**Background**

A regional fire and rescue authority wants a hexacopter surveillance drone for its district stations. Crews will use it to watch fires, floods and searches from above, and now and then to carry a small instrument or supply load. It travels in vehicles that already hold a transport stand, battery chargers and payload cradles, and the station crews repair it themselves. The authority expects 200 aircraft a year.

**Goals**

- Fly 15 minutes with its camera alone.
- Carry a 1 kg payload, and hover for at least 8 minutes with it.
- If one rotor stops with the payload aboard, keep enough lift to come down under power.
- Give a steady live picture from straight down to 20° above the horizon, with the horizon level while the aircraft rolls up to 40° either way.
- Hold position and heading without the pilot's hand.
- Let the crew hold the rotors stopped on the ground with the battery plugged in.
- Let a station replace a damaged arm or leg with hand tools, without soldering.

**Constraints**

- The transport stand takes aircraft that measure 550 mm between opposite rotor axes.
- With its propellers off, the aircraft fits a locker 700 × 700 mm and 450 mm high.
- Mass with camera and battery, without payload: at most 2.0 kg.
- The chargers serve four-cell lithium packs of 14.8 V.
- The payload cradle clamps on two parallel round bars, 10 mm in diameter at 60 mm centres. On the ground the payload needs a space 140 mm wide and 150 mm high under the aircraft.
- It must stand a level 3 g landing with the payload aboard.
- It flies in dry weather and lands on grass, gravel and roads.

**Design reasoning**

**What the flight asks of each rotor**

I allow 1.88 kg for the aircraft, so it weighs 2.88 kg with payload, or 28 N. That is 4.7 N a rotor in hover. With one rotor stopped, its opposite must idle to keep the balance, and four rotors then carry 7.1 N each. A 3 g landing puts 2.88 × 9.81 × 3 = 85 N on the ground, about 42 N on each of two skids.

**Propellers as large as the stand allows**

Rotor axes on a 550 mm circle are 275 mm apart. I take 250 mm propellers, which leave about 22 mm between tips. Ideal hover power with the payload is then 177 W. At half that efficiency overall it is 354 W, and about 186 W with the camera alone. I budget 266 W for real surveillance flying.

A 14.8 V, 6,000 mAh pack holds 89 Wh. Using four fifths of it gives 16 minutes at 266 W and 12 minutes at 354 W. Propellers of 230 mm would have 15% less disc area and need about 9% more power, which cuts 16 minutes to under 15. A 5,200 mAh pack, though about 75 g lighter and so flying on 250 W, would give 14.8. Both lose.

The motor is a bought 2212 outrunner, rated at 0.11 N m steadily and 0.15 N m for a minute. It lifts 8.4 N on 13 A, or 0.135 N m. Hover with payload needs 0.076 N m. The stopped-rotor case needs 0.113 N m, 3% over its steady rating, so it can be held for about a minute. All six give 50 N, 1.8 times the loaded weight, but only in bursts. The autopilot ends the throttle there, since four cells would drive the motor past its rating. The 30 A controllers have ample margin.

**Two plates, one of which is the wiring**

Two 1.6 mm FR4 plates, 20 mm apart, hold the arm roots between them. A wiring harness for 55 A would need twelve heavy branches in that gap. Instead the lower plate is a heavy-copper circuit board, with plus on its top face and minus underneath. The opposed currents also cancel most of each other's field at the compass.

Over the legs, the controllers' solder pads lie amid the four socket bolts, where the plate bends least.

**Rigid arms**

Folding arms would stow smaller, but the locker takes the rigid frame, so hinges would add only mass and play. Carbon tubes would need a clamp at the root and a separate motor seat. At 1,200 arms a year a mould pays, so root, beam and motor pad are one PA6-GF30 lattice, moulded over a 3 mm carbon rod. The outer walls have 1° of draft, the openings 0.75°.

At 8.5 N thrust the moment 128 mm from centre is 8.5 × 147 = 1,250 N mm. The two side walls there, about 2.2 × 7 mm each, would see 35 MPa even without the spine and rod. That is about a third of the material's strength. The arms rise 6° and the motors lean with them, which costs 0.5% of lift. Motor screws bear on 9 mm washers to spread their load on the nylon.

**Legs that clear the payload**

Vertical legs at the sockets would leave 112 mm between them, too little. Splayed 18°, they leave 166 mm at the level of the pack's straps and more below. The height under the straps is 172 mm.

Each leg is a 16 × 14 mm carbon tube. At 42 N the moment at the socket's mouth is 42 × 75 = 3,150 N mm, or 19 MPa. Moulded sockets, slit twice, clamp the tube with one cross bolt. Moulded tee halves clamp leg and skid together, and foam sleeves meet the ground.

**Camera in front, pack beneath**

A camera under the belly would use up the payload's height. I extend the two 10 mm payload rails forward and hang the gimbal 157 mm ahead of centre. The pack straps under the same rails and slides to balance the aircraft. Rubber grommets hold the rails in six moulded hangers: four under the lower plate, and two that hang the gimbal's tray from the rails. Ahead of the plate's front hangers 79 mm of rail stays free for the cradle, and behind the rear ones 25 mm, so its load falls close to the supports.

Two direct-drive motors with hollow shafts level the camera. Each gives 0.004 N m steadily, against an estimated imbalance of 0.0004 N m in roll, to be confirmed. The camera tilts from 105° down to 35° up. With 90° and 30°, straight down would be lost whenever the nose pitched up, and 20° up once it dipped more than 10°. While filming, the autopilot must be set to keep pitch within 15°, which isn't in the model yet, so a wind that asks for more lean makes the aircraft drift. Stops stand 3° beyond each end of travel, to protect the leads; nearly 30° past straight down the camera's nose would strike the roll stops. Heading comes from turning the aircraft, which saves a third axis.

**Quiet places for the sensors**

The autopilot rides on two laminate plates with silicone dampers between them, and the gimbal on four rubber ones. The compass stands on a carbon mast, about 130 mm above the lower plate. There 55 A in two faces 1.6 mm apart leaves about 1 µT, against some 50 µT from the earth. The loop of the pack's leads adds to that, so it needs a test.

**Processes at 200 aircraft a year**

- Arms, hangers, tees and leg sockets are moulded. The sockets number only 400, but they carry the landing moment and need the glass-filled material.
- Battery brackets, instrument cases and gimbal shells are sintered from PA12 powder, which needs no tooling.
- Trays and platforms are bare laminate, drilled and routed by the board maker.
- Mast fittings and bullet nuts are turned, the gimbal link is laser-cut and bent, and the camera's heat sink is milled.

Motors, propellers, controllers, pack, radio, power module, positioning receiver and carbon tubes are bought.

**Leads, assembly and repair**

The controllers are soldered while the lower plate lies open. Each arm, with its motor, goes on two pegs under the top plate, and the set drops onto the lower plate. Phase leads run under the arm to bullet plugs. The gimbal's flexible circuit is threaded through both shafts before its covers close. Propellers and pack go on last.

To change an arm, the crew unplugs three bullets, cuts the ties and removes six screws. They back off the other arms' lower screws about three turns, so that the top plate lifts off the 1.2 mm pegs. At the two rear arms they also move the aerials and the lamp, and at one front arm the mast and its cable, which runs through the arm. A leg comes out with one bolt.

**Check against the brief**

- 15 minutes with camera: met by calculation, not yet shown in flight: 23 minutes in a still hover at 186 W, and at the 266 W budget 0.8 × 89 Wh / 266 W = 16 minutes. That is only a minute to spare on an estimate, so the draw is to be tested in surveillance flying; above 284 W it needs a larger pack.
- 1 kg payload, 8 minutes' hover: met by calculation, 12 minutes in calm air.
- One rotor stopped: lift met for about a minute, 33 N against 28 N; at their steady rating the four rotors fall 3% short of the weight. The height from which it can land within that minute must be worked out, and made the ceiling with payload. Heading can't be held independently, so the aircraft may turn as it descends; to be tested.
- View: angles met while pitch stays within 15°, from 105° down to 35° up, with 45° of roll each way. Straight down then holds with the nose 15° up (90 + 15 = 105), and 20° up with it 15° down (20 + 15 = 35), with nothing to spare at that limit. The flexible circuit's slack at the ends of travel is to be tested. At 35° up the front propellers will show, since they begin about 2° above the picture's middle (37 - 35 = 2). How much they hide, and whether skid ends show at the ends of travel, is to be tested. Steadiness and the radio picture are to be tested.
- Position and heading hold: to be tested. While filming, position is held only in wind that asks for no more than 15° of pitch; beyond that the aircraft drifts. The wind speed at that limit must be worked out and put to the authority.
- Rotor lock-out: met, by a button in the top plate that holds all six pulse outputs off.
- Repair without soldering: met for arms and legs. A speed controller does need an iron.
- 550 mm between axes: met.
- Locker: met, 592 mm across the arms (limit 700) and 396 mm high (limit 450).
- Mass: to be weighed; about 1.88 kg by estimate, only 6% under the limit.
- 14.8 V pack: met.
- Payload bars and space: met, 10 mm bars at 60 mm centres, and a space at least 166 mm wide (140 needed) and about 172 mm high (150 needed).
- 3 g landing: met for the leg tubes on both skids, at 19 MPa where woven carbon tube bears several hundred; the plate, the rails and the joints, and a landing on one skid end, are to be tested.
- Dry weather: met. Motors and boards are open, so rain must ground it.
- Grass, gravel and roads: wear of the foam sleeves is to be tested.

Three more weak spots stay open. The front propellers begin about 37° above the camera's level line, so they can enter the picture when it looks up, and at 35° up they surely do. Either the gimbal moves lower or further forward, or the authority agrees to see them. The motors' supply has no fuse, because a blown fuse would drop the aircraft. A short could then start a fire, so the lower plate's copper keeps 1 mm clear of all screws, their heads, nuts and inserts, and solder mask insulates both faces except at the pads. Only pulling the battery plug isolates it fully. The authority must be asked whether it takes both risks.

design.py (build123d, millimetres) builds the pieces and their assembly, and ends with product, the parts list, where each made piece names the folder of its shop programs. Its other words: bodies: what moves as one, the first standing still; joins: how the copies of a body hold; joints: a tree, each at 0 in the pose drawn; cables: drawn only; order: each copy with the way it comes from, and how far; show: about six seconds of the product at work; carries: the load of its use; yearly: how many are made in a year; spec: the ratings, loads, sizes and flows of such a product; drives: what moves each axis; tools: tool points with their payload; balances: it walks, flies, swims or balances. Part 1 of 3:

FILE: design.py
"""Hexacopter surveillance drone on a 550 mm frame. The nose points to -y; arm angles count from +x."""

from functools import cache
from math import asin, cos, degrees, radians, sin, sqrt, tan

from build123d import *


# ---- Centre plates
DECK_Z = 259  # top of the lower plate above the floor
PLATE_T = 1.6
PLATE_GAP = 20
LOBE_R, LOBE_W = 101.5, 32
WAIST_R = 80  # to the hollow edge between two lobes
LAMINATE_T = 1.6  # front tray and platforms
M25_CLEAR = 2.7
ARM_ANGLES = (0, 60, 120, 180, 240, 300)
ROTOR_NUMBERS = (2, 6, 4, 1, 5, 3)  # of these arms, in the hexa-X layout
BELLY_Z = DECK_Z - PLATE_T
ROOF_Z = DECK_Z + PLATE_GAP + PLATE_T
ESC_PAD_R, ESC_PAD_Y = (66, 76, 76) * 2, 5  # solder pads of each speed controller; over a leg they lie amid its bolts, where the plate doesn't bend
PACK_PAD_X, PACK_PAD_Y = 10, 14  # solder pads of the supply
GIMBAL_PAD_X, GIMBAL_PAD_Y = 4, -60  # solder pads of the gimbal
DECK_SLOTS = [(34, 0, 24, 7, 90), (-34, 0, 24, 7, 90), (0, -72, 22, 6, 0)]  # x, y, length, width, angle
ROOF_SLOTS = [(31, 15, 30, 9, 90), (-31, 15, 30, 9, 90), (0, 46, 26, 8, 0), (0, -19, 30, 14, 0), (0, -62, 26, 8, 0)]
LIGHT_SLOT_R, LIGHT_SLOT = 60, (22, 8)  # lightening slots between the arms

# ---- Arm: x is the distance from the aircraft's axis, z the height above the lower plate
MOTOR_R = 275
UPSWEEP = 6
PAD_Z, PAD_D, PAD_T = 36.5, 42, 4
ARM_L, ARM_W, NECK_W = 235, 30, 20
ROOT_R = MOTOR_R + PAD_D / 2 - ARM_L
KNEE_R, NECK_R = 128, 246
HEAD_T, HEAD_DEPTH = 3, 7
FOOT_R0, FOOT_R1 = 90.5, 102
BEAM_ROOT_Z, BEAM_NECK_T = 10, 5
CROWN_H, SPINE_W, RIB_T, SIDE_T = 2, 5.4, 1.5, 2.6
LATTICE_R, BAY, BAYS = 108, 15.5, 9
ARM_SCREW_R, ARM_SCREW_Y = (68, 96), 10
ARM_BOSS_D = 7.5
ARM_WINDOW_R, ARM_WINDOW = 81, (15, 10)
PEG_R, PEG_D, PEG_H, PEG_HOLE = (65, 96), 2.9, 1.2, 3  # two pegs locate each arm in the top plate
INSERT_D, INSERT_L = 3.5, 4  # the hole for an M2.5 heat-set insert; its knurl, which is 0.4 larger, is not drawn
PAD_HOLES, PAD_SLOT, PAD_SLOT_W = 19, (16, 25), 3.7  # M3 motor screws: holes 19 apart, and across them slots for 16 to 25
WASHER = (3.2, 9, 0.8)  # ISO 7093, under each motor screw
PAD_VENT_R, PAD_VENT = 13.5, (8, 7.5)
PAD_HOLE_D = 8
ROD_D, ROD_L, ROD_R, ROD_SINK = 3, 135, 110, 4.2  # carbon rod in the spine
ROD_PINS, ROD_PIN_D = (124, 178, 232), 2  # marks of the pins that hold it in the mould
DRAFT = 1
DRILL_POINT = 0.3  # times the diameter

# ---- Rotor
MOTOR_D, MOTOR_H = 27.8, 25.5
MOTOR_BASE_H, MOTOR_FLOOR, MOTOR_RING_H = 5.6, 4.4, 13.5
MOTOR_GAP = 0.4
MOTOR_HOLES = (16, 19)
STATOR_D, STATOR_H, STATOR_Z, TEETH, POLES = 22, 12, 7.2, 12, 14
MOTOR_TUBE_D, MOTOR_SHAFT_D, MOTOR_BEARING = 10, 3, (8, 4)
COLLAR_D, COLLAR_FLATS, COLLAR_H = 8, 6.6, 6
STUD_D, STUD_H = 6, 13.5  # M6, from the propeller's seat
PROP_D = 250
HUB_D, HUB_H = 14, 7.5
BLADE = [  # radius, width in plan, thickness, height of the leading edge, blade angle (114 mm pitch from 66 outward)
    (3, 9, 4.4, 4.3, 8), (10, 10.5, 4, 5, 14), (17, 14, 3.4, 5.7, 18), (25, 18.5, 2.9, 6.2, 19.5), (34, 22.5, 2.6, 6.3, 19.5),
    (44, 25.3, 2.3, 6.3, 18.5), (55, 26.8, 2.1, 6.2, 17), (66, 26.6, 2, 6.1, 15.3), (77, 25.2, 1.8, 6.1, 13.3),
    (88, 23, 1.7, 6.1, 11.7), (98, 20.2, 1.5, 6.1, 10.5), (107, 17, 1.35, 6.2, 9.6), (114, 13.8, 1.2, 6.2, 9),
    (119, 10.8, 1, 6.2, 8.7), (122.5, 7.8, 0.8, 6.2, 8.4), (PROP_D / 2, 4, 0.5, 6.2, 8.3)]
BLADE_CAMBER, BLADE_EDGE = 0.06, 0.2  # camber times the width; thickness of the trailing edge
PROP_ANGLES = (-9, -34, 72, -9, -9, 62)
NUT_D, NUT_H, NUT_RIM, NUT_FLATS = 12.5, 14.3, 2.5, 11  # the rim is a hexagon for an 11 mm spanner
NUT_DRILL, NUT_THREAD = 9.5, 7.5
NUT_NOSE, NUT_TIP_R = [(5.4, 3), (4.6, 7.5), (2.2, 13.1)], 2.62  # three points (radius, height) of the flank's arc
NUT_CORE, NUT_CHAMFER = 5, 0.3

# ---- Under the arm
ESC = (40, 22, 5.5)
ESC_R, ESC_TIE_R, LEAD_TIE_R = 107, 136, 207
TIE_W, TIE_T = 2.5, 1
PHASE_D, PHASE_PITCH = 1.8, 2
BULLET_D, BULLET_L, BULLET_R = 4, 16, 162
AERIAL, AERIAL_R, AERIAL_Z, AERIAL_SKEW = (46, 3, 3), (122, 157), 12, -110  # one stands upright, one points away across its arm's carbon rod
AERIAL_FOOT = (8, 12, 0.8)  # self-adhesive
LAMP, LAMP_R, LAMP_Y = (20, 6, 4), 222, 8

# ---- Legs: z runs up the leg from the lower plate
LEG_X, SPLAY = 64, 18
LEG_D, LEG_WALL, LEG_L, LEG_TOP = 16, 1, 250, 4
SOCKET_D, SOCKET_L, FLANGE_T = 21.6, 18.5, 3.5
FLANGE_X, FLANGE_W = (-12, 16), 40
FLANGE_HOLES = [(x, y) for x in (-7, 11) for y in (-15.5, 15.5)]
SOCKET_BOLT_Z, SOCKET_FLAT, M3_CLEAR = 12.5, 10.2, 3.2
SOCKET_LEAD, SOCKET_SLIT_W, SOCKET_SLIT_Z = 0.6, 1.6, (LEG_TOP, 8)  # the slits end this far down the leg, inboard and outboard
TUBE_D, TUBE_WALL, TUBE_L = 10, 1, 250  # skids and rails
SLEEVE_D, SLEEVE_L, SLEEVE_GROOVES, GROOVE_W, GROOVE_DEPTH = 20, 100, 5, 3.6, 1.5
TEE_L, TEE_H, TEE_WALL, TEE_GAP = 32, 24, 2, 0.6
EAR_Y, EAR_Z, EAR_D, EAR_T = 12.3, 20.3, 7, 4.2
TEE_BOLT_Z, TEE_BOSS_X = 12, 10.3
TEE_RIB_W, TEE_DIMPLE_Z, TEE_DIMPLE_D = 11.5, 2.5, 3.5
TEE_BAND_Z, TEE_RELIEF = 16, 0.2  # the leg is gripped above this height only, so that the middle bolt closes on the skid
CAP_D, CAP_L = 12, 10
LEG_DROP = (BELLY_Z - SLEEVE_D / 2) / cos(radians(SPLAY))

# ---- Rails and pack
RAIL_X, RAIL_FRONT = 30, -168
HANGER_H, HANGER_D, HANGER_T, HANGER_BORE = 12.5, 21, 6, 13
HANGER_Y, HANGER_SCREW_X = 52, 7.5
PILOT_22, PILOT_DEPTH, CLEAR_22 = 1.8, 7, 2.4  # 2.2 mm thread-forming screws
GROMMET_D, GROMMET_LIP = 16.5, 1.5
RAIL_Z = BELLY_Z - HANGER_H
BRACKET_Y, BRACKET_H, BRACKET_FOOT_X, BRACKET_LEG_W, BRACKET_BAR = (-42, 27), 28.5, 14, 11, 4
PACK, PACK_Y = (48, 152, 35), 1
TRAY_L, TRAY_Y, TRAY_T, PACK_PAD_T, PACK_MAT_T = 96, -7.5, 2, 3, 1
STRAP_Y, STRAP_W, STRAP_T = (-17, 13), 20, 1.5
TRAY_Z = RAIL_Z - BRACKET_H - TRAY_T
PACK_Z = TRAY_Z - PACK_PAD_T - PACK_MAT_T - PACK[2] / 2
XT60, XT60_AT, XT60_WAY = (16, 8, 11), (-27, 165, 232), (-0.67, -0.18, 0.72)
SHEATH_Z, SHEATH_WALL, SHEATH_HOLE, XT60_PITCH = (8, 18.5), 0.6, 4.4, 7.2
BALANCE_PLUG, BALANCE_AT, BALANCE_WAY = (14.8, 5.7, 7.5), (-14, 118, 175), (0.2, -0.75, 0.63)

# ---- Between the plates
TAPE_T = 1
RECEIVER, RECEIVER_Y = (41, 30, 9), -28
POWER_MODULE, POWER_MODULE_Y = (21, 25, 8), 52
TIE_HOLE_D, TIE_HOLE_X = 3.2, 11.4
BUZZER_D, BUZZER_H, BUZZER_AT = 12, 8, (42, -28)
BUTTON_D, BUTTON_AT = 7, (0, 70)
SPLITTER, SPLITTER_R, SPLITTER_ANGLE, SPLITTER_PITCH = (41, 11), 73, 210, 10
BOARD_T = 1.2

# ---- Autopilot
PLATFORM_W, PLATFORM_L, PLATFORM_PAD_T = 44, 74, 3
BLUE_X, BLUE_Y, BLUE_D, BLUE_H, BLUE_NECK = 27, 40, 11.5, 9, 6.5
PILOT_W, PILOT_H, PILOT_Y, PILOT_WALL, PILOT_PAD_T = 40, 12, 15, 1.1, 2
PILOT_FLOOR, PILOT_BOARD_Z, PILOT_BOARD_W, PILOT_SCREW = 1.2, 3, 37.2, 16.1
PILOT_17, CLEAR_17, HEAD_17 = 1.4, 2, (3.6, 1.5)  # 1.7 mm thread-forming screws
PORTS = {  # JST GH, which latches: ways, the side it faces (0 front, 90 +x, 180 rear, 270 -x), place along that side
    "receiver": (4, 0, -11.6), "telemetry": (4, 0, -2), "motors A": (4, 180, -5), "motors B": (4, 180, 5),
    "splitter": (6, 270, -7), "spare": (6, 270, 5.4),
    "power": (7, 90, -4.8), "gps": (6, 90, 7.9)}  # the power plug alone has seven ways, and is too wide for every other port
MOTOR_PORTS = {"motors A": (2, 6, 3), "motors B": (1, 5, 4)}  # the rotors on pins 1, 2 and 3: each port serves its own side
PORT_PITCH, PORT_L, PORT_H, PORT_INSET, PORT_WINDOW_H = 1.25, 4.05, 4.25, 0.6, 5.2
PLUG_IN, PLUG_OUT, PLUG_Z, PLUG_H, LATCH_W = 2.6, 3.1, 1.55, 2, 3
SH_W, SH_T, SH_H, SH_OUT, SH_GRIP = 8, 3, 4.3, 3, 0.03  # JST SH, six ways, top entry: on the splitter and gimbal boards
SH_WAYS, SH_PITCH, SH_LEAD_D = 6, 1, 0.8  # its contacts take 28 AWG, 0.8 over the insulation at most
USB_X, USB, USB_OUT = 8.2, (8.9, 7.3, 3.2), 1.3  # USB-C receptacle; it overhangs the board, so that its mouth is flush with the case
USB_PLAY, USB_TONGUE_W, USB_TONGUE_H = 0.35, 10.9, 0.85  # a tongue of the floor closes the cover under the receptacle
PLATFORM_Z = ROOF_Z + PLATFORM_PAD_T
PILOT_Z = PLATFORM_Z + 2 * LAMINATE_T + BLUE_H + PILOT_PAD_T

# ---- Mast
MAST_ARM = 240
MAST_D, MAST_L, MAST_SEAT_Z = 4, 95, 4
MAST_FLANGE_D, MAST_FLANGE_W, MAST_FLANGE_T = 28, 14, 2
MAST_THREAD, MAST_THREAD_Z, MAST_RELIEF_D = 10, (4.5, 15), 8.5  # M10 x 1
COLLET_D, COLLET_TIP_D, COLLET_ANGLE, SLIT_W, SLIT_Z = 7.5, 5, 30, 1.5, 15.5
COLLET_NECK_D, COLLET_NECK_Z = 6, 19.5  # the four jaws spring here
MAST_NUT_D, MAST_NUT_Z, MAST_NUT_GRIP, MAST_NUT_H, MAST_NUT_TIP = 14, 3.4, 10.5, 25.5, 7.6
MAST_NUT_THREAD, MAST_NUT_BORE, MAST_NUT_CONE, MAST_NUT_HOLE = 13, (9, 16), 8, 4.2
SEAT_D, SEAT_T, SEAT_CONE, SEAT_H, SEAT_BORE = 32, 1.5, (6, 11), 8.5, (4.05, 6)
GPS_W, GPS_H, GPS_WALL, GPS_FLOOR = 30, 13, 1.4, 2.6
GPS_BOARD_Z, GPS_SCREW = 4.6, 11.2
GPS_CABLE_D, GPS_CABLE_Z, MAST_TIE_Z = 3.4, 4.6, 352
SEAT_Z = ROOF_Z + MAST_SEAT_Z + MAST_L - SEAT_BORE[1]
GPS_Z = SEAT_Z + SEAT_H + TAPE_T

# ---- Gimbal: its pieces are drawn about the point where the two axes cross
GIMBAL_Y, GIMBAL_Z, TILT_POSE = -157, 185, 10
FRONT_HANGER_Y, GIMBAL_SPACER = -140, 3
FRONT_TRAY, FRONT_TRAY_BAR = (50, 44), (82, 14)
MOUNT_Y, BLACK_X, BLACK_Y, BLACK_D, BLACK_H, BLACK_NECK = 14, 17.5, 15, 11, 7, 5
GIMBAL_BOLTS = [(0, -16), (0, 16), (-15, 0), (15, 0)]
MOUNT_WINDOW, DAMPER_ACCESS_D = (23, 14), 9  # to reach the gimbal's plug and to pull its dampers through
BOX_W, BOX_Y0, BOX_Z, BOX_WALL = 26, -4, 24.5, 1.5
GIMBAL_BOARD, GIMBAL_BOARD_Y, GIMBAL_BOARD_Z = (22, 26), 11, 28.5
GIMBAL_BOARD_SCREWS, GIMBAL_PORT, FLEX_PORT = [(-8.3, -10.3), (8.3, 10.3)], (-7.6, 3.8), (2.5, 7.6)  # both connectors are on top
BARREL_D, BARREL_WALL, BARREL_X, END_T = 24, 1.4, (-21, 13.5), 2.6
NOSE, NOSE_X, NOSE_OUT, LENS_X = (23, 17), -6.3, 14, -3
GLASS_D, GLASS_T = 9.6, 1
GM_D, GM_H, GM_BORE, GM_PCD, GM_DEEP = 18, 8.5, 3, 12, 2  # gimbal motor
LINK_T, LINK_W, LINK_END_D, LINK_X, LINK_Y, LINK_WINDOW = 2, 12, 18.4, 16.4, 14.2, (3.5, 10)
M2_CLEAR, FLEX_HOLE, FLEX_BUSH_D, FLEX_BUSH_OUT = 2.3, 4.2, 4, 0.3
POST_W, POST_FRONT, DUCT_W, DUCT_DEPTH, COVER_T = 13, 19, 4, 2.2, 1.2
COVER_SCREWS = [(-4.2, 18), (4.2, 18)]
MOTOR_CAP_X, MOTOR_CAP_WALL, RUNNING_GAP = (14.1, 21.3), 1, 0.6
ROLL_RANGE, TILT_RANGE, OVERRUN = 45, (-105, 35), 3  # from level; the stops stand this far past each end
BARREL_SCREW_Z, CAMERA_SCREWS = 8.9, [(-13, -3.3), (-13, 3.3)]
CAMERA_BOARD_Y, CAMERA_SOCKET = (2, 3.2), (2.6, 1, 4.6)
SHELF_T, SHELF_W, CARRIER_EDGE = 3.6, 12, 0.5
SPIGOT_L, SPIGOT_W, SPIGOT_PLAY, KEY_Y, KEY = 1.5, 13.2, 0.2, 8.3, (4, 3)  # a rib in the barrel lets the carrier in one way round only
FRONT_TRAY_Z = RAIL_Z - HANGER_H - LAMINATE_T
GIMBAL_PLATE_Z = FRONT_TRAY_Z - GIMBAL_SPACER - LAMINATE_T
BOX_TOP = GIMBAL_PLATE_Z - BLACK_H - GIMBAL_Z
ROLL_BASE_Y = LINK_Y + LINK_T + GM_H
POST_BACK = ROLL_BASE_Y + LINK_T + DUCT_DEPTH
BULKHEAD_X = LINK_X - GM_H - LINK_T

UP = (Align.CENTER, Align.CENTER, Align.MIN)
DOWN = (Align.CENTER, Align.CENTER, Align.MAX)


def polar(r, angle, across=0):
    """The point r out along a ray, and across to its left."""
    return r * cos(radians(angle)) - across * sin(radians(angle)), r * sin(radians(angle)) + across * cos(radians(angle))


def outline(points):
    """The face inside a closed line through the points."""
    return Face(Wire.make_polygon(points))


def turned(points):
    """A round body about z from its half section (radius, height)."""
    return Solid.revolve(outline([(r, 0, z) for r, z in points]), 360, Axis.Z)


def slab(points, width):
    """A side view (x, z), drawn out evenly across y."""
    return Solid.extrude(outline([(x, -width / 2, z) for x, z in points]), (0, width, 0))


# ======================================================================== Centre plates
def star():
    """Outline of both centre plates: a lobe under each arm, hollow edges between them."""
    with BuildSketch() as plan:
        with BuildLine():
            for a in ARM_ANGLES:
                Line(polar(LOBE_R, a, -LOBE_W / 2), polar(LOBE_R, a, LOBE_W / 2))
                ThreePointArc(polar(LOBE_R, a, LOBE_W / 2), polar(WAIST_R, a + 30), polar(LOBE_R, a + 60, -LOBE_W / 2))
        make_face()
        fillet(plan.vertices(), 3)
    return plan.sketch


def arm_screws(radii):
    return [polar(r, a, y) for a in ARM_ANGLES for r in radii for y in (-ARM_SCREW_Y, ARM_SCREW_Y)]


SOCKET_SCREWS = [(s * (LEG_X + x), s * y) for s in (1, -1) for x, y in FLANGE_HOLES]
HANGERS = [(x, y) for y in (-HANGER_Y, HANGER_Y) for x in (-RAIL_X, RAIL_X)]
HANGER_SCREWS = [(x + s * HANGER_SCREW_X, y) for x, y in HANGERS for s in (-1, 1)]


def make_lower_plate():
    """The power distribution board, which is also the floor of the frame. Its copper, which is not drawn, keeps 1 mm clear of all
    screws, their heads, nuts and inserts, and solder mask covers both faces except at the pads."""
    with BuildPart() as plate:
        with BuildSketch():
            add(star())
            for x, y, length, width, angle in DECK_SLOTS:
                with Locations((x, y)):
                    SlotOverall(length, width, rotation=angle, mode=Mode.SUBTRACT)
        extrude(amount=PLATE_T)
        with Locations(*arm_screws(ARM_SCREW_R[1:]), *SOCKET_SCREWS):
            Hole(M25_CLEAR / 2)
        with Locations(*HANGER_SCREWS):
            Hole(CLEAR_22 / 2)
        with Locations((-TIE_HOLE_X, POWER_MODULE_Y), (TIE_HOLE_X, POWER_MODULE_Y)):
            Hole(TIE_HOLE_D / 2)
    return plate.part


def make_top_plate():
    with BuildPart() as plate:
        with BuildSketch():
            add(star())
            for x, y, length, width, angle in ROOF_SLOTS:
                with Locations((x, y)):
                    SlotOverall(length, width, rotation=angle, mode=Mode.SUBTRACT)
            with PolarLocations(ARM_WINDOW_R, len(ARM_ANGLES)):
                SlotOverall(*ARM_WINDOW, mode=Mode.SUBTRACT)
            for angle in (30, 150, 210, 330):
                with Locations(polar(LIGHT_SLOT_R, angle)):
                    SlotOverall(*LIGHT_SLOT, rotation=angle + 90, mode=Mode.SUBTRACT)
        extrude(amount=PLATE_T)
        with Locations(*arm_screws(ARM_SCREW_R)):
            Hole(M25_CLEAR / 2)
        with Locations(*[polar(r, a) for a in ARM_ANGLES for r in PEG_R]):
            Hole(PEG_HOLE / 2)
        with Locations(BUTTON_AT):
            Hole(BUTTON_D / 2 + 0.1)
    return plate.part


# ======================================================================== Arm
PAD = Pos(MOTOR_R, 0, PAD_Z) * Rot(Y=-UPSWEEP)  # the motor's seat on its arm
PAD_EDGE_R = MOTOR_R - PAD_D / 2


def crest(r):
    """Height of the spine and of the motor pad."""
    return PAD_Z + (r - MOTOR_R) * tan(radians(UPSWEEP))


def shoulder(r):
    """Height of the side walls."""
    return PLATE_GAP + max(r - KNEE_R, 0) * (crest(NECK_R) - CROWN_H - PLATE_GAP) / (NECK_R - KNEE_R)


def keel(r):
    """Height of the lattice's underside."""
    return BEAM_ROOT_Z + (r - FOOT_R1) * (shoulder(NECK_R) - BEAM_NECK_T - BEAM_ROOT_Z) / (NECK_R - FOOT_R1)


def half_width(r):
    return ARM_W / 2 - max(r - KNEE_R, 0) * (ARM_W - NECK_W) / 2 / (PAD_EDGE_R - KNEE_R)


def under(r, drop=0.0, y=0.0):
    """A frame on the lattice's underside, x outward along it."""
    return Plane((r, y, keel(r)), x_dir=(1, 0, keel(r + 1) - keel(r)), z_dir=(keel(r) - keel(r + 1), 0, 1)).location * Pos(Z=-drop)


ARM_TOP_LINE = [(ROOT_R - 30, PLATE_GAP), (KNEE_R, PLATE_GAP), (NECK_R, shoulder(NECK_R)), (PAD_EDGE_R, crest(PAD_EDGE_R)), (MOTOR_R + 50, crest(MOTOR_R + 50))]
ROD = Pos(ROD_R, 0, crest(ROD_R) - ROD_SINK) * Rot(Y=90 - UPSWEEP)


@cache
def arm_body():
    """The arm's skin: head with its pegs, feet, gussets, crowned beam and motor pad."""
    sky, pad_t = crest(MOTOR_R + PAD_D / 2) + 0.5, PAD_T / cos(radians(UPSWEEP))
    with BuildSketch(Plane.XY.offset(sky)) as plan:
        side = [(ROOT_R, ARM_W / 2), (KNEE_R, ARM_W / 2), (MOTOR_R, half_width(MOTOR_R))]
        add(outline([(x, -y) for x, y in side] + side[::-1]))
        with Locations((MOTOR_R, 0)):
            Circle(PAD_D / 2)
        fillet(plan.vertices().filter_by_position(Axis.X, NECK_R, MOTOR_R - 5), 12)
        fillet(plan.vertices().group_by(Axis.X)[0], 4)
    with BuildSketch(Plane.XZ) as profile:
        with BuildLine():
            far, arch = ARM_TOP_LINE[-1][0], PLATE_GAP - HEAD_DEPTH
            Polyline((FOOT_R0 - arch, arch), (ARM_TOP_LINE[0][0], arch), *ARM_TOP_LINE, (far, crest(far) - pad_t),
                     (PAD_EDGE_R, crest(PAD_EDGE_R) - pad_t), (NECK_R, keel(NECK_R)), (KNEE_R, keel(KNEE_R)))
            RadiusArc((KNEE_R, keel(KNEE_R)), (FOOT_R1, 0), -45)
            Line((FOOT_R1, 0), (FOOT_R0, 0))
            RadiusArc((FOOT_R0, 0), (FOOT_R0 - arch, arch), -arch - 1)
        make_face()
    with BuildSketch(Plane.XY.offset(-1)) as channel:  # room for the leads and the speed controller
        with Locations((ROOT_R - 5, 0)):
            Rectangle(KNEE_R - ROOT_R + 7, ARM_W - 2 * SIDE_T + 0.6, align=(Align.MIN, Align.CENTER))
        for r in ARM_SCREW_R:
            with Locations((r, ARM_SCREW_Y + 3), (r, -ARM_SCREW_Y - 3)):
                SlotCenterToCenter(6, ARM_BOSS_D, rotation=90, mode=Mode.SUBTRACT)
    with BuildPart() as room:
        extrude(channel.sketch, PLATE_GAP, taper=DRAFT)
        add(slab([(ROOT_R - 9, -2), (KNEE_R + 9, -2), (KNEE_R + 9, keel(KNEE_R + 9)), (LATTICE_R - 2, keel(LATTICE_R - 2)),
                  (LATTICE_R - 2.5, PLATE_GAP - HEAD_T), (ROOT_R - 9, PLATE_GAP - HEAD_T)], 2 * ARM_W), mode=Mode.INTERSECT)
    with BuildPart() as arm:
        extrude(-plan.sketch.face(), sky + 1, taper=DRAFT)
        extrude(profile.sketch, ARM_W, both=True, mode=Mode.INTERSECT)
        add(room.part, mode=Mode.SUBTRACT)
        with BuildSketch(Plane(PAD * Pos(X=2 - PAD_D / 2) * Plane.YZ.location)):  # the crown
            Polygon((-SPINE_W / 2, 0), (-NECK_W / 2 + 0.6, -CROWN_H - 0.4), (NECK_W / 2 - 0.6, -CROWN_H - 0.4), (SPINE_W / 2, 0), align=None)
        extrude(amount=LATTICE_R - PAD_EDGE_R)
        with Locations(*[(r, 0, PLATE_GAP) for r in PEG_R]):
            add(turned([(0, -1), (PEG_D / 2, -1), (PEG_D / 2, PEG_H - 0.4), (PEG_D / 2 - 0.4, PEG_H), (0, PEG_H)]))
    return arm.part


def core(face, height):
    """An opening that narrows upward by its draft."""
    prism = Solid.extrude(face, (0, 0, height))
    return prism.draft(prism.faces().sort_by(Axis.Z)[1:-1], Plane(face.center()), DRAFT * 0.75)


@cache
def arm_windows():
    """Openings that run right through the arm: the lattice, the root's window, the pad's holes, slots and vents."""
    windows = []
    for k in range(-1, 2 * BAYS):
        radii = [LATTICE_R + min(max(k + j, 0), 2 * BAYS) * BAY / 2 for j in range(3)]
        corners = [(r, (SPINE_W - RIB_T) / 2 if (k + j) % 2 else half_width(r) - SIDE_T + RIB_T / 2) for j, r in enumerate(radii)]
        with BuildSketch(Plane.XY.offset(keel(radii[0]) - 0.5)) as bay:
            add(outline(corners if k % 2 == 0 else corners[::-1]))
            offset(amount=-RIB_T / 2, kind=Kind.INTERSECTION)
            fillet(bay.vertices(), 0.8)
        left = core(bay.sketch.face(), 12)
        windows += [left, left.mirror(Plane.XZ)]
    with BuildSketch(Plane.XY.offset(PLATE_GAP - HEAD_T - 1)) as root:
        with Locations((ARM_WINDOW_R, 0)):
            SlotOverall(*ARM_WINDOW)
    with BuildSketch(Plane((MOTOR_R + 0.2, 0, crest(PAD_EDGE_R) - PAD_T - 1))) as pad:
        Circle(PAD_HOLE_D / 2)
        with PolarLocations(sum(PAD_SLOT) / 4, 2, 45):
            SlotCenterToCenter((PAD_SLOT[1] - PAD_SLOT[0]) / 2, PAD_SLOT_W)
        with PolarLocations(PAD_HOLES / 2, 2, 135):
            Circle(PAD_SLOT_W / 2)
        with PolarLocations(PAD_VENT_R, 4):
            RectangleRounded(*PAD_VENT, 2.5)
    return windows + [core(face, 11) for face in root.sketch.faces() + pad.sketch.faces()]


def arm_pins(side):
    """Core pins from above (1) or below (-1): the holes of the inserts, and the pins that hold the rod."""
    pins = []
    for y in (-ARM_SCREW_Y, ARM_SCREW_Y):
        for r in ARM_SCREW_R if side > 0 else ARM_SCREW_R[1:]:
            seat = INSERT_L + 1.5
            tip = [(0, seat)] if r == ARM_SCREW_R[0] else [(INSERT_D / 2 - 0.4, PLATE_GAP / 2 - 1), (0, PLATE_GAP / 2 - 1)]
            pins.append(Plane((r, y, PLATE_GAP if side > 0 else 0), z_dir=(0, 0, -side)) * turned([(0, -1), (INSERT_D / 2, -1), (INSERT_D / 2, seat), *tip]))
    return pins + [Solid.make_cylinder(ROD_PIN_D / 2, ROD_SINK + 1, Plane((r, 0, crest(r) - ROD_SINK), z_dir=(0, 0, side))) for r in ROD_PINS]


def make_arm_rod():
    with BuildPart() as rod:
        Cylinder(ROD_D / 2, ROD_L, align=UP)
    return rod.part


@cache
def make_arm():
    body, windows, rod = arm_body(), arm_windows(), ROD * make_arm_rod()
    with BuildPart() as arm:
        add(body)
        add(windows, mode=Mode.SUBTRACT)
        add(arm_pins(1) + arm_pins(-1), mode=Mode.SUBTRACT)
        add(rod, mode=Mode.SUBTRACT)
    return arm.part


# ======================================================================== Propeller, bought, and its nut
def mean_line(row, s, hand):
    """A point of a blade's mean line, s from 0 at the leading edge to 1 at the trailing edge; hand 1 turns anticlockwise."""
    r, width, _, lead, angle = row
    return Vector(r, hand * width * (0.45 - s), lead - tan(radians(angle)) * width * s + 4 * BLADE_CAMBER * width * s * (1 - s))


def aerofoil(row, hand):
    """A section with the NACA four-digit thickness: round in front, thickest at three tenths, tapering to a fine trailing edge."""
    points = []
    for k in range(-12, 13):
        s = 1 - cos(radians(7.5 * k))
        naca = 1.4845 * sqrt(s) - 0.63 * s - 1.758 * s ** 2 + 1.4215 * s ** 3 - 0.518 * s ** 4
        half = naca * (row[2] - 0.3 * BLADE_EDGE) + s * BLADE_EDGE / 2
        points.append(mean_line(row, s, hand) + Vector(0, 0, half if k > 0 else -half))
    return Wire([Edge.make_spline(points, parameters=list(range(25))), Edge.make_line(points[-1], points[0])])


def propeller(hand):
    blade = Solid.make_loft([aerofoil(row, hand) for row in BLADE])
    lean = HUB_H / 2 * tan(radians(DRAFT))
    with BuildPart() as prop:
        add(turned([(0, 0), (HUB_D / 2 - lean, 0), (HUB_D / 2, HUB_H / 2), (HUB_D / 2 - lean, HUB_H), (0, HUB_H)]))
        with PolarLocations(0, 2):
            add(blade)
        with BuildSketch():  # fits the motor's 8 mm flatted collar
            Circle(COLLAR_D / 2 + 0.05)
            Rectangle(2 * COLLAR_D, COLLAR_FLATS + 0.1, mode=Mode.INTERSECT)
        extrude(amount=HUB_H, mode=Mode.SUBTRACT)
    return prop.part


def make_bullet_nut():
    """Tapped M6: right-hand for the anticlockwise rotors, left-hand for the others. Tightened to 1 N m, with the propeller held."""
    with BuildPart() as nut:
        with BuildSketch(Plane.XZ):
            with BuildLine():
                Polyline((0, 0), (NUT_D / 2 - NUT_CHAMFER, 0), (NUT_D / 2, NUT_CHAMFER), (NUT_D / 2, NUT_RIM), NUT_NOSE[0])
                ThreePointArc(*NUT_NOSE)
                RadiusArc(NUT_NOSE[2], (0, NUT_H), -NUT_TIP_R)
                Line((0, NUT_H), (0, 0))
            make_face()
        revolve(axis=Axis.Z)
        with BuildSketch():
            RegularPolygon(NUT_FLATS / 2, 6, major_radius=False)
        extrude(amount=NUT_H, mode=Mode.INTERSECT)
        add(turned([(0, 0), (STUD_D / 2, 0), (STUD_D / 2, NUT_THREAD), (NUT_CORE / 2, NUT_THREAD), (NUT_CORE / 2, NUT_DRILL), (0, NUT_DRILL + DRILL_POINT * NUT_CORE)]), mode=Mode.SUBTRACT)
    return nut.part


def make_bullet_nut_left():
    return make_bullet_nut()


# ======================================================================== Rotor motor, bought: 2212 outrunner
MOTOR_SCREWS = [polar(MOTOR_HOLES[k % 2] / 2, 45 + 90 * k) for k in range(4)]
RING_Z = MOTOR_BASE_H + MOTOR_GAP
BELL_Z = RING_Z + MOTOR_RING_H
TUBE_TOP = STATOR_Z + STATOR_H + 0.8


def make_motor_base():
    r, (seat, seat_h) = MOTOR_D / 2 - 0.1, MOTOR_BEARING
    with BuildPart() as base:
        add(turned([(seat / 2, 0), (r - 0.4, 0), (r, 0.4), (r, MOTOR_BASE_H), (r - 1.2, MOTOR_BASE_H), (r - 1.2, MOTOR_FLOOR), (MOTOR_TUBE_D / 2, MOTOR_FLOOR),
                    (MOTOR_TUBE_D / 2, TUBE_TOP), (seat / 2, TUBE_TOP), (seat / 2, TUBE_TOP - seat_h), (seat / 2 - 0.7, TUBE_TOP - seat_h), (seat / 2 - 0.7, seat_h), (seat / 2, seat_h)]))
        with BuildSketch():  # air windows in the floor; the leads leave by the inboard one
            with PolarLocations(9.8, 4):
                RectangleRounded(5.6, 6.6, 1.5)
        extrude(amount=MOTOR_FLOOR, mode=Mode.SUBTRACT)
        with Locations((0, 0, 2.2)), PolarLocations(r, 4):
            Box(5, 8, 2.4, mode=Mode.SUBTRACT)
        with Locations(*MOTOR_SCREWS):
            Cylinder(1.5, MOTOR_FLOOR, align=UP, mode=Mode.SUBTRACT)
    return base.part


def make_motor_stator():
    with BuildPart() as stator:
        with BuildSketch(Plane.XY.offset(STATOR_Z)):
            Circle(STATOR_D / 2)
            Circle(STATOR_D / 2 - 0.8, mode=Mode.SUBTRACT)
            with PolarLocations(STATOR_D / 2, TEETH, 180 / TEETH):
                Rectangle(3, 1.3, mode=Mode.SUBTRACT)
            with PolarLocations(8.2, TEETH):
                Rectangle(4.6, 1.5)
            Circle(6.2)
            Circle(MOTOR_TUBE_D / 2, mode=Mode.SUBTRACT)
        extrude(amount=STATOR_H)
    return stator.part


def make_motor_windings():
    with BuildPart() as coils:
        with Locations((0, 0, STATOR_Z + STATOR_H / 2)), PolarLocations(8.15, TEETH):
            Box(3.5, 3.2, STATOR_H + 3.6)
        with Locations((0, 0, STATOR_Z + STATOR_H / 2)), PolarLocations(8.15, TEETH):
            Box(3.5, 1.5, STATOR_H, mode=Mode.SUBTRACT)
        add(turned([(7, STATOR_Z - 2.2), (9.5, STATOR_Z - 2.2), (9.5, STATOR_Z - 1.5), (7, STATOR_Z - 1.5)]))  # the links between the coils
    return coils.part


def ball_bearing(bore, outside, width):
    a, b, step = bore / 2, outside / 2, (outside - bore) / 8
    with BuildPart() as bearing:
        add(turned([(a, 0), (a + step, 0), (a + step, 0.2), (b - step, 0.2), (b - step, 0), (b, 0), (b, width), (b - step, width), (b - step, width - 0.2), (a + step, width - 0.2), (a + step, width), (a, width)]))
    return bearing.part


def make_motor_bearing():
    return ball_bearing(MOTOR_SHAFT_D + 0.04, *MOTOR_BEARING)


def make_motor_shaft():
    """With its circlip under the lower bearing."""
    r = MOTOR_SHAFT_D / 2
    with BuildPart() as shaft:
        add(turned([(0, -1.8), (r, -1.8), (r, -0.7), (2.8, -0.7), (2.8, -0.1), (r, -0.1), (r, MOTOR_H), (0, MOTOR_H)]))
    return shaft.part


def make_motor_ring():
    with BuildPart() as ring:
        add(turned([(MOTOR_D / 2 - 0.9, RING_Z), (MOTOR_D / 2, RING_Z), (MOTOR_D / 2, BELL_Z), (MOTOR_D / 2 - 0.9, BELL_Z)]))
    return ring.part


def make_motor_magnets():
    """Fourteen magnets on their bed of adhesive."""
    with BuildPart() as magnets:
        with BuildSketch(Plane.XY.offset(STATOR_Z)):
            Circle(MOTOR_D / 2 - 0.9)
            Circle(STATOR_D / 2 + 0.3, mode=Mode.SUBTRACT)
            with PolarLocations(STATOR_D / 2 + 0.3, POLES):
                Rectangle(2.6, 1, mode=Mode.SUBTRACT)
        extrude(amount=STATOR_H)
    return magnets.part


def make_motor_bell():
    r, roof = MOTOR_D / 2, MOTOR_H - 3.3
    with BuildPart() as bell:
        add(turned([(MOTOR_SHAFT_D / 2, TUBE_TOP + 0.1), (2.1, TUBE_TOP + 0.1), (3.5, roof), (r - 1.6, roof), (r - 1.6, BELL_Z), (r, BELL_Z), (r, MOTOR_H - 3),
                    (r - 2.2, MOTOR_H - 0.7), (HUB_D / 2, MOTOR_H - 0.5), (HUB_D / 2, MOTOR_H), (MOTOR_SHAFT_D / 2, MOTOR_H)]))
        with BuildSketch(Plane.XY.offset(roof)):
            with PolarLocations(9.6, 6):
                RectangleRounded(4.6, 6.4, 1.8)
        extrude(amount=4, mode=Mode.SUBTRACT)
        with BuildSketch(Plane.XY.offset(MOTOR_H)):
            Circle(COLLAR_D / 2)
            Rectangle(2 * COLLAR_D, COLLAR_FLATS, mode=Mode.INTERSECT)
        extrude(amount=COLLAR_H)
        with Locations((0, 0, MOTOR_H)):
            Cylinder(STUD_D / 2, STUD_H, align=UP)
        chamfer(bell.edges().group_by(Axis.Z)[-1], 0.5)
    return bell.part


# ======================================================================== Under the arms, bought
def make_esc_sleeve():
    length, width, height = ESC
    with BuildPart() as sleeve:
        with BuildSketch(Plane.YZ):
            with Locations((0, -height / 2)):
                RectangleRounded(width, height, 1.8)
                RectangleRounded(width - 0.6, height - 0.6, 1.5, mode=Mode.SUBTRACT)
        extrude(amount=length)
    return sleeve.part


def make_esc_board():
    """Board, six MOSFETs over their heat plate, processor and capacitor."""
    length, width, height = ESC
    with BuildPart() as esc:
        with Locations((length / 2, 0, -height / 2)):
            Box(length - 0.4, width - 0.8, 1.2)
        with Locations((length / 2 + 5, 0, -height / 2 - 0.6)):
            with GridLocations(8, 6, 2, 3):
                Box(6, 5, 1.05, align=DOWN)
            with Locations((0, 0, -1.05)):
                Box(20, width - 4.4, 0.8, align=DOWN)
        with Locations((length / 2 + 4, 0, -height / 2 + 0.6)):
            Box(7, 7, 1.85, align=UP)
        with Locations((7, 0, -height / 2)):
            Cylinder(2.3, 12, rotation=(90, 0, 0))
    return esc.part


def tie(loop, head):
    """A 2.5 mm cable tie drawn tight round the points (y, z), with its head at the point given."""
    with BuildPart() as strap:
        with BuildSketch(Plane.YZ):
            inside = add(outline(loop))
            offset(amount=TIE_T)
            with Locations(head):
                RectangleRounded(4.4, 3.2, 0.8)
            add(inside, mode=Mode.SUBTRACT)
        extrude(amount=TIE_W / 2, both=True)
    return strap.part


def arm_tie(r, half, drop):
    """Round the arm at r and what lies under it, half wide and drop deep."""
    top, side, low = crest(r + TIE_W / 2) - keel(r), shoulder(r + TIE_W / 2) - keel(r), keel(r - TIE_W / 2) - keel(r)
    wide = half_width(r - TIE_W / 2) - (crest(MOTOR_R + PAD_D / 2) + 0.5 - shoulder(r)) * tan(radians(DRAFT))
    right = [(half, low - drop), (wide, low), (wide, side), (SPINE_W / 2, top)]
    return tie(right + [(-y, z) for y, z in right[::-1]], (0, low - drop - 1.6))


def make_esc_tie():
    return arm_tie(ESC_TIE_R, ESC[1] / 2, ESC[2] + 0.04)


def make_lead_tie():
    return arm_tie(LEAD_TIE_R, 2 * PHASE_PITCH, PHASE_D + 0.4)


def make_lamp_tie():
    return arm_tie(LAMP_R, LAMP_Y + LAMP[1] / 2, LAMP[2] + 0.04)


def make_bullet_plug():
    with BuildPart() as plug:
        add(turned([(0, 0), (1.3, 0), (BULLET_D / 2, 2), (BULLET_D / 2, BULLET_L - 2), (1.3, BULLET_L), (0, BULLET_L)]))
    return plug.part


def block(size, radius):
    """The rounded case of a bought unit, standing on z = 0."""
    with BuildPart() as case:
        Box(*size, align=UP)
        fillet(case.edges().filter_by(Axis.Z), radius)
        chamfer(case.edges().group_by(Axis.Z)[-1], min(radius / 2, 0.6))
    return case.part


def make_aerial():
    with BuildPart() as aerial:
        Box(*AERIAL, align=(Align.MIN, Align.CENTER, Align.MIN))
        fillet(aerial.edges().filter_by(Axis.X).group_by(Axis.Z)[-1], 1.2)
        Box(*AERIAL_FOOT, align=(Align.MIN, Align.CENTER, Align.MIN))
    return aerial.part


def make_status_lamp():
    return block(LAMP, 1.5)


# ======================================================================== Legs
FLANGE = Rot(Y=SPLAY)  # the lower plate's underside, seen from the leg


@cache
def socket_moulding():
    """The leg socket as it leaves the mould, which opens along the leg. It is slit twice, so that the cross bolt draws it shut on the tube."""
    lean = cos(radians(SPLAY))
    with BuildPart() as flange:
        with BuildSketch(Plane.XY.offset(6)) as plan:
            with Locations((sum(FLANGE_X) / 2 * lean, 0)):
                RectangleRounded((FLANGE_X[1] - FLANGE_X[0]) * lean + 2, FLANGE_W, 3)
        extrude(-plan.sketch.face(), 18, taper=DRAFT)
        with Locations(FLANGE):
            Box(60, 60, FLANGE_T, align=DOWN, mode=Mode.INTERSECT)
    with BuildPart() as socket:
        with BuildSketch(Plane.XY.offset(5)) as barrel:
            Circle(SOCKET_D / 2)
            across = 2 * (SOCKET_FLAT + (5 + SOCKET_BOLT_Z) * tan(radians(DRAFT)))  # seats of the cross bolt
            Rectangle(7, across)
            Rectangle(2 * SOCKET_D, across, mode=Mode.INTERSECT)
        extrude(-barrel.sketch.face(), SOCKET_L + 5, taper=DRAFT)
        split(bisect_by=Plane(FLANGE), keep=Keep.BOTTOM)
        add(flange.part)
        r = LEG_D / 2
        add(turned([(0, -SOCKET_L), (r + SOCKET_LEAD, -SOCKET_L), (r - 0.1, SOCKET_LEAD - SOCKET_L), (r - 0.3, -LEG_TOP), (r - 1.3, -LEG_TOP), (r - 1.45, 6), (0, 6)]), mode=Mode.SUBTRACT)
        for side, root in zip((-1, 1), SOCKET_SLIT_Z):
            with BuildSketch(Plane.YZ) as slit:
                with Locations((0, -root)):
                    Trapezoid(SOCKET_SLIT_W + 2 * SOCKET_L * tan(radians(DRAFT)), SOCKET_L, 90 - DRAFT, align=(Align.CENTER, Align.MAX))
            extrude(slit.sketch, side * SOCKET_D / 2, mode=Mode.SUBTRACT)
    return socket.part


def make_leg_socket():
    moulding = socket_moulding()
    with BuildPart() as socket:
        add(moulding)
        with Locations((0, 0, -LEG_TOP)):  # the seat is bored parallel, to the tube's size
            Cylinder(LEG_D / 2, SOCKET_L, align=DOWN, mode=Mode.SUBTRACT)
        with Locations(FLANGE), Locations(*FLANGE_HOLES):
            Cylinder(M25_CLEAR / 2, FLANGE_T, align=DOWN, mode=Mode.SUBTRACT)
        with Locations((0, 0, -SOCKET_BOLT_Z)):
            Cylinder(M3_CLEAR / 2, 2 * SOCKET_D, rotation=(90, 0, 0), mode=Mode.SUBTRACT)
    return socket.part


def make_leg_tube():
    with BuildPart() as tube:
        with BuildSketch(Plane.XY.offset(-LEG_TOP)):
            Circle(LEG_D / 2)
            Circle(LEG_D / 2 - LEG_WALL, mode=Mode.SUBTRACT)
        extrude(amount=-LEG_L)
        with Locations((0, 0, -SOCKET_BOLT_Z)):
            Cylinder(M3_CLEAR / 2, 2 * LEG_D, rotation=(90, 0, 0), mode=Mode.SUBTRACT)
        with Locations((0, 0, TEE_BOLT_Z - LEG_DROP)):
            Cylinder(M25_CLEAR / 2, 2 * LEG_D, rotation=(0, 90, 0), mode=Mode.SUBTRACT)
    return tube.part


TEE_BOLTS = [(-EAR_Y, EAR_Z), (EAR_Y, EAR_Z), (0, TEE_BOLT_Z)]


@cache
def tee_body():
    """Half a tee before it is hollowed; the skid runs along y, the leg up z."""
    leg, skid, face = LEG_D / 2 + TEE_WALL, TUBE_D / 2 + TEE_WALL, Plane.YZ.offset(TEE_GAP / 2)
    with BuildSketch() as rib:  # the middle bolt's boss runs down to the skid
        Trapezoid(TEE_RIB_W, TEE_BOLT_Z + EAR_D / 2, 80, align=(Align.CENTER, Align.MIN))
        fillet(rib.vertices().group_by(Axis.Y)[-1], EAR_D / 2 - 0.3)
        fillet(rib.vertices().group_by(Axis.Y)[0], 1.5)
    with BuildPart() as tee:
        add(turned([(0, 0), (skid - 0.3, 0), (leg, 6.5), (leg, TEE_H + 1), (0, TEE_H + 1)]))
        Cylinder(skid, TEE_L + 2, rotation=(90, 0, 0))
        with BuildSketch(face):
            with Locations((0, EAR_Z)):
                SlotCenterToCenter(2 * EAR_Y, EAR_D)
        extrude(amount=EAR_T - TEE_GAP / 2, taper=DRAFT)
        with BuildSketch(face):
            add(rib.sketch)
        extrude(amount=TEE_BOSS_X - TEE_GAP / 2, taper=DRAFT)
        with BuildSketch(face):  # draft on the three ends
            with Locations((0, TEE_H)):
                Rectangle(TEE_L, 2 * TEE_H, align=(Align.CENTER, Align.MAX))
        extrude(amount=12, taper=DRAFT, mode=Mode.INTERSECT)
    return tee.part


def tee_bores():
    floor, wide = LEG_DROP - LEG_TOP - LEG_L, LEG_D / 2 + TEE_RELIEF
    return [turned([(0, floor - 0.15), (wide, floor), (wide, TEE_BAND_Z - 1), (LEG_D / 2, TEE_BAND_Z), (LEG_D / 2, TEE_H + 5), (0, TEE_H + 5)]),
            Solid.make_cylinder(TUBE_D / 2, 2 * TEE_L, Plane.XZ.offset(-TEE_L))]


def make_tee_half():
    body = tee_body()
    with BuildPart() as tee:
        add(body)
        add(tee_bores(), mode=Mode.SUBTRACT)
        with BuildSketch(Plane.YZ):
            with Locations(*TEE_BOLTS):
                Circle(M25_CLEAR / 2)
        extrude(amount=12, mode=Mode.SUBTRACT)
        with Locations(Plane.YZ.offset(TEE_BOSS_X)), Locations((0, TEE_DIMPLE_Z)):
            Hole(TEE_DIMPLE_D / 2, TEE_BOSS_X - TUBE_D / 2 - TEE_WALL)
    return tee.part


def make_carbon_tube():
    """Skid or rail."""
    with BuildPart() as tube:
        with BuildSketch():
            Circle(TUBE_D / 2)
            Circle(TUBE_D / 2 - TUBE_WALL, mode=Mode.SUBTRACT)
        extrude(amount=TUBE_L / 2, both=True)
    return tube.part


SLEEVE_BORE = TUBE_D - 0.4  # stretched onto the skid

def make_skid_sleeve():
    r = SLEEVE_D / 2
    grooves = [(r - deep, SLEEVE_L * k / (SLEEVE_GROOVES + 1) + step) for k in range(1, SLEEVE_GROOVES + 1)
               for deep, step in ((0, -GROOVE_W / 2), (GROOVE_DEPTH, -0.3), (GROOVE_DEPTH, 0.3), (0, GROOVE_W / 2))]
    with BuildPart() as sleeve:
        add(turned([(SLEEVE_BORE / 2, 0), (r - 2.5, 0.2), (r, 3), *grooves, (r, SLEEVE_L - 3), (r - 2.5, SLEEVE_L - 0.2), (SLEEVE_BORE / 2, SLEEVE_L)]))
    return sleeve.part


def make_skid_cap():
    with BuildPart() as cap:
        Cylinder(CAP_D / 2, CAP_L, align=UP)
        fillet(cap.edges().group_by(Axis.Z)[-1], 2)
        Cylinder(TUBE_D / 2 - 0.1, CAP_L - 1.2, align=UP, mode=Mode.SUBTRACT)
    return cap.part


# ======================================================================== Rails, pack and trays
def pilots(places, y):
    """Holes for 2.2 mm thread-forming screws in a face at height y, toward the origin."""
    return [Solid.make_cylinder(PILOT_22 / 2, PILOT_DEPTH, Plane((x, y, 0), z_dir=(0, -y, 0))) for x in places]


def drafted(sketch):
    """A flat moulding as thick as a hanger, drafted both ways from its middle, with straight openings."""
    face = sketch.face() if sketch.face().normal_at().Z > 0 else -sketch.face()
    half = Solid.extrude_taper(Face(face.outer_wire()), (0, 0, HANGER_T / 2), DRAFT)
    holes = [Solid.extrude(Pos(Z=-HANGER_T / 2) * Face(wire), (0, 0, HANGER_T)) for wire in face.inner_wires()]
    return half.fuse(half.mirror(Plane.XY)).cut(*holes)


def make_hanger():
    """The rail runs along z; the foot is at +y."""
    with BuildSketch() as plan:
        Circle(HANGER_D / 2)
        Rectangle(HANGER_D, HANGER_H + 1, align=(Align.CENTER, Align.MIN))
        Circle(HANGER_BORE / 2, mode=Mode.SUBTRACT)
    body = drafted(plan.sketch)
    with BuildPart() as hanger:
        add(body)
        split(bisect_by=Plane.XZ.offset(-HANGER_H), keep=Keep.TOP)
        add(pilots((-HANGER_SCREW_X, HANGER_SCREW_X), HANGER_H), mode=Mode.SUBTRACT)
    return hanger.part


def make_battery_bracket():
    """The rails run along z; the tray lies at -y."""
    with BuildSketch() as plan:
        for side in (-1, 1):
            eye, foot = Vector(side * RAIL_X, 0), Vector(side * (BRACKET_FOOT_X - 1), -BRACKET_H)
            SlotCenterPoint((eye + foot) / 2, eye, BRACKET_LEG_W)
            SlotCenterPoint(eye + (foot - eye) * 0.52, eye + (foot - eye) * 0.36, 3.4, mode=Mode.SUBTRACT)
            with Locations(eye):
                Circle(HANGER_D / 2)
                Circle(HANGER_BORE / 2, mode=Mode.SUBTRACT)
        with Locations((0, BRACKET_BAR - BRACKET_H)):
            Rectangle(2 * BRACKET_FOOT_X, BRACKET_BAR + 3, align=(Align.CENTER, Align.MAX))
    body = drafted(plan.sketch)
    with BuildPart() as bracket:
        add(body)
        split(bisect_by=Plane.XZ.offset(BRACKET_H), keep=Keep.BOTTOM)
        add(pilots((-BRACKET_FOOT_X, BRACKET_FOOT_X), -BRACKET_H), mode=Mode.SUBTRACT)
    return bracket.part


def make_grommet():
    bore, half = TUBE_D / 2 - 0.1, HANGER_T / 2
    side = [(bore, half + GROMMET_LIP), (GROMMET_D / 2 - 0.8, half + GROMMET_LIP), (GROMMET_D / 2, half + 0.7), (GROMMET_D / 2, half), (HANGER_BORE / 2, half)]
    with BuildPart() as grommet:
        add(turned([(r, -z) for r, z in side] + side[::-1]))
    return grommet.part


TRAY_SCREWS = [(x, y - TRAY_Y) for y in BRACKET_Y for x in (-BRACKET_FOOT_X, BRACKET_FOOT_X)]


def make_battery_tray():
    with BuildPart() as tray:
        with BuildSketch():
            RectangleRounded(PACK[0], TRAY_L, 5)
            SlotOverall(44, 10, rotation=90, mode=Mode.SUBTRACT)
        extrude(amount=TRAY_T)
        with Locations(*TRAY_SCREWS):
            Hole(CLEAR_22 / 2)
    return tray.part


def make_battery_pad():
    """Thicker than the screw heads under the tray, even when the straps squeeze it."""
    with BuildPart() as pad:
        with BuildSketch():
            RectangleRounded(PACK[0] - 4, TRAY_L - 4, 2)
            with Locations(*TRAY_SCREWS):
                Circle(3, mode=Mode.SUBTRACT)
        extrude(amount=PACK_PAD_T)
    return pad.part


def make_battery_mat():
    """Covers the screw heads, and keeps the pack from slipping."""
    return foam(PACK[0] - 4, TRAY_L - 4, PACK_MAT_T)


def make_battery():
    with BuildPart() as pack:
        Box(*PACK)
        fillet(pack.edges(), 3.5)
    return pack.part


def make_strap():
    """Closed round pack, pad and tray, with its buckle at -x."""
    width, height = PACK[0], PACK[2] + PACK_MAT_T + PACK_PAD_T + TRAY_T
    with BuildPart() as strap:
        with BuildSketch(Plane.XZ) as loop:
            Rectangle(width, height)
            fillet(loop.vertices().group_by(Axis.Y)[0], 3.5)
            inside = loop.sketch_local
            offset(amount=STRAP_T)
            add(inside, mode=Mode.SUBTRACT)
        extrude(amount=STRAP_W / 2, both=True)
        with BuildSketch(Plane.YZ.offset(-width / 2 - 0.5)):
            with Locations((0, 1)):
                RectangleRounded(STRAP_W + 7, 13, 3)
                Rectangle(STRAP_W - 2, 5, mode=Mode.SUBTRACT)
        extrude(amount=-3.2)
        with Locations((0, 0, -height / 2 - STRAP_T)):  # the doubled end
            Box(width - 8, STRAP_W, STRAP_T, align=DOWN)
    return strap.part


def xt60(pins):
    """One half of an XT60 pair; its mating face lies on z = 0. Plus is at the square side, +x, and minus at the chamfered side."""
    width, thick, length = XT60
    with BuildPart() as half:
        with BuildSketch() as section:
            Rectangle(width, thick)
            chamfer(section.vertices().group_by(Axis.X)[0], 2.4)
        extrude(amount=length if pins else -length)
        with BuildSketch():
            with GridLocations(XT60_PITCH, 0, 2, 1):
                Circle(1.75 if pins else 1.74)
        extrude(amount=-6, mode=Mode.ADD if pins else Mode.SUBTRACT)
        with Locations((0, 0, (length - 3) * (1 if pins else -1))), GridLocations(0, thick, 1, 2):
            Box(width - 7, 0.8, 4, mode=Mode.SUBTRACT)  # finger grips
    return half.part


def make_xt60_plug():
    return xt60(True)


def make_xt60_socket():
    return xt60(False)


def make_xt60_sheath():
    """Clips over the plug's solder cups."""
    (width, thick, length), (z0, z1) = XT60, SHEATH_Z
    with BuildPart() as sheath:
        for wall, top, mode in ((SHEATH_WALL, z1, Mode.ADD), (0, length, Mode.SUBTRACT)):
            with BuildSketch(Plane.XY.offset(z0)) as section:
                Rectangle(width + 2 * wall, thick + 2 * wall)
                chamfer(section.vertices().group_by(Axis.X)[0], 2.4)
            extrude(amount=top - z0, mode=mode)
        chamfer(sheath.edges().group_by(Axis.Z)[-1], 1)
        with Locations(*[(1, 0, length + z) for z in (1, 3, 5)]), GridLocations(0, thick + 2 * SHEATH_WALL, 1, 2):
            Box(width - 5, 0.8, 1, mode=Mode.SUBTRACT)  # finger grips
        with Locations((0, 0, z1)), GridLocations(XT60_PITCH, 0, 2, 1):
            Hole(SHEATH_HOLE / 2)
    return sheath.part


def make_balance_plug():
    with BuildPart() as plug:
        Box(*BALANCE_PLUG, align=DOWN)
        with Locations((0, 0, -BALANCE_PLUG[2])), GridLocations(2.5, 0, 5, 1):
            Box(1.4, 2.4, 3, align=UP, mode=Mode.SUBTRACT)
        with Locations((0, BALANCE_PLUG[1] / 2, -1)), GridLocations(10, 0, 2, 1):
            Box(1, 1.6, 5, align=DOWN)  # keys
    return plug.part


def make_front_tray():
    with BuildPart() as tray:
        with BuildSketch() as plan:
            Rectangle(*FRONT_TRAY)
            with Locations((0, FRONT_HANGER_Y - GIMBAL_Y - MOUNT_Y)):
                Rectangle(*FRONT_TRAY_BAR)
            fillet(plan.vertices(), 4)
            SlotOverall(*MOUNT_WINDOW, mode=Mode.SUBTRACT)
        extrude(amount=LAMINATE_T)
        with Locations(*BLACK_DAMPERS):
            Hole(DAMPER_ACCESS_D / 2)
        with Locations(*GIMBAL_BOLTS):
            Hole(M25_CLEAR / 2)
        with Locations((0, FRONT_HANGER_Y - GIMBAL_Y - MOUNT_Y)), GridLocations(2 * RAIL_X, 0, 2, 1), GridLocations(2 * HANGER_SCREW_X, 0, 2, 1):
            Hole(CLEAR_22 / 2)
    return tray.part


# ======================================================================== Between the plates
def make_receiver():
    return block(RECEIVER, 3)


def make_power_module():
    return block(POWER_MODULE, 2)


def make_module_tie():
    """Round the power module and through the lower plate, whose top is z = 0; takes the pull of the pack's leads."""
    half, top = POWER_MODULE[0] / 2, TAPE_T + POWER_MODULE[2]
    return tie([(half, -PLATE_T), (half, top), (-half, top), (-half, -PLATE_T)], (0, -PLATE_T - 1.6))


def make_buzzer():
    with BuildPart() as buzzer:
        Cylinder(BUZZER_D / 2, BUZZER_H, align=UP)
        with Locations((0, 0, BUZZER_H)):
            Hole(1, 2)
    return buzzer.part


def make_safety_button():
    """Snaps into the top plate, whose upper face is z = 0."""
    r = BUTTON_D / 2
    with BuildPart() as button:
        add(turned([(0, -9), (r - 0.3, -9), (r - 0.3, -PLATE_T - 2.5), (r + 0.5, -PLATE_T), (r, -PLATE_T), (r, 0), (r + 1, 0), (r + 1, 0.8), (r - 1, 0.8), (r - 1, 1.8), (0, 1.8)]))
    return button.part


def foam(width, length, thickness):
    with BuildPart() as pad:
        with BuildSketch():
            RectangleRounded(width, length, 2)
        extrude(amount=thickness)
    return pad.part


def make_tape_pad():
    """Double-sided foam under the receiver, the power module and the positioning module."""
    return foam(20, 20, TAPE_T)


def make_splitter_pad():
    return foam(*SPLITTER, TAPE_T)


def bare_board(width, length, holes=()):
    with BuildPart() as board:
        with BuildSketch():
            RectangleRounded(width, length, 1.5)
            for at in holes:
                with Locations(at):
                    Circle(CLEAR_17 / 2, mode=Mode.SUBTRACT)
        extrude(amount=BOARD_T)
    return board.part


def make_splitter_board():
    return bare_board(*SPLITTER)


def plug_width(ways):
    return (ways + 1) * PORT_PITCH


def port(ways):
    """JST GH side-entry socket on z = 0, its mouth at y = 0 facing -y."""
    with BuildPart() as socket:
        Box(plug_width(ways) + 2, PORT_L, PORT_H, align=(Align.CENTER, Align.MIN, Align.MIN))
        with Locations((0, 0, PLUG_Z)):
            Box(plug_width(ways) + 0.04, PLUG_IN, PLUG_H + 0.04, align=(Align.CENTER, Align.MIN, Align.CENTER), mode=Mode.SUBTRACT)
            Box(LATCH_W + 0.2, PLUG_IN, 2, align=(Align.CENTER, Align.MIN, Align.MIN), mode=Mode.SUBTRACT)
        with Locations((0, 1, PLUG_Z)):  # the latch catches in this window
            Box(LATCH_W + 0.2, PLUG_IN - 1, PORT_H, align=(Align.CENTER, Align.MIN, Align.MIN), mode=Mode.SUBTRACT)
    return socket.part


def plug(ways):
    """Its plug, pushed home; a fingernail on the latch frees it."""
    with BuildPart() as body:
        with Locations((0, -PLUG_OUT, PLUG_Z)):
            Box(plug_width(ways), PLUG_OUT + PLUG_IN, PLUG_H, align=(Align.CENTER, Align.MIN, Align.CENTER))
        with BuildSketch(Plane.YZ):
            with Locations((0, PLUG_Z + PLUG_H / 2)):
                root, tip = -PLUG_OUT, PLUG_IN - 0.3
                Polygon((root, 0), (root + 0.7, 0), (root + 0.7, 0.55), (tip, 0.55), (tip, 0.9), (1.3, 1.4), (1.05, 1.4), (1.05, 0.95), (root, 0.95), align=None)
        extrude(amount=LATCH_W / 2, both=True)
    return body.part


def make_upright_socket():
    """JST SH top-entry socket, six ways."""
    with BuildPart() as socket:
        Box(SH_W, SH_T, SH_H, align=UP)
        with Locations((0, 0, SH_H)):
            Box(SH_W - 1.2, SH_T - 1, SH_OUT, align=DOWN, mode=Mode.SUBTRACT)
    return socket.part


def make_upright_plug():
    """Its plug, pushed home, about the socket's origin."""
    with BuildPart() as body:
        with Locations((0, 0, SH_H)):
            Box(SH_W - 1.2 + SH_GRIP, SH_T - 1 + SH_GRIP, SH_OUT, align=DOWN)
            Box(SH_W - 0.4, SH_T - 0.4, SH_OUT, align=UP)
    return body.part
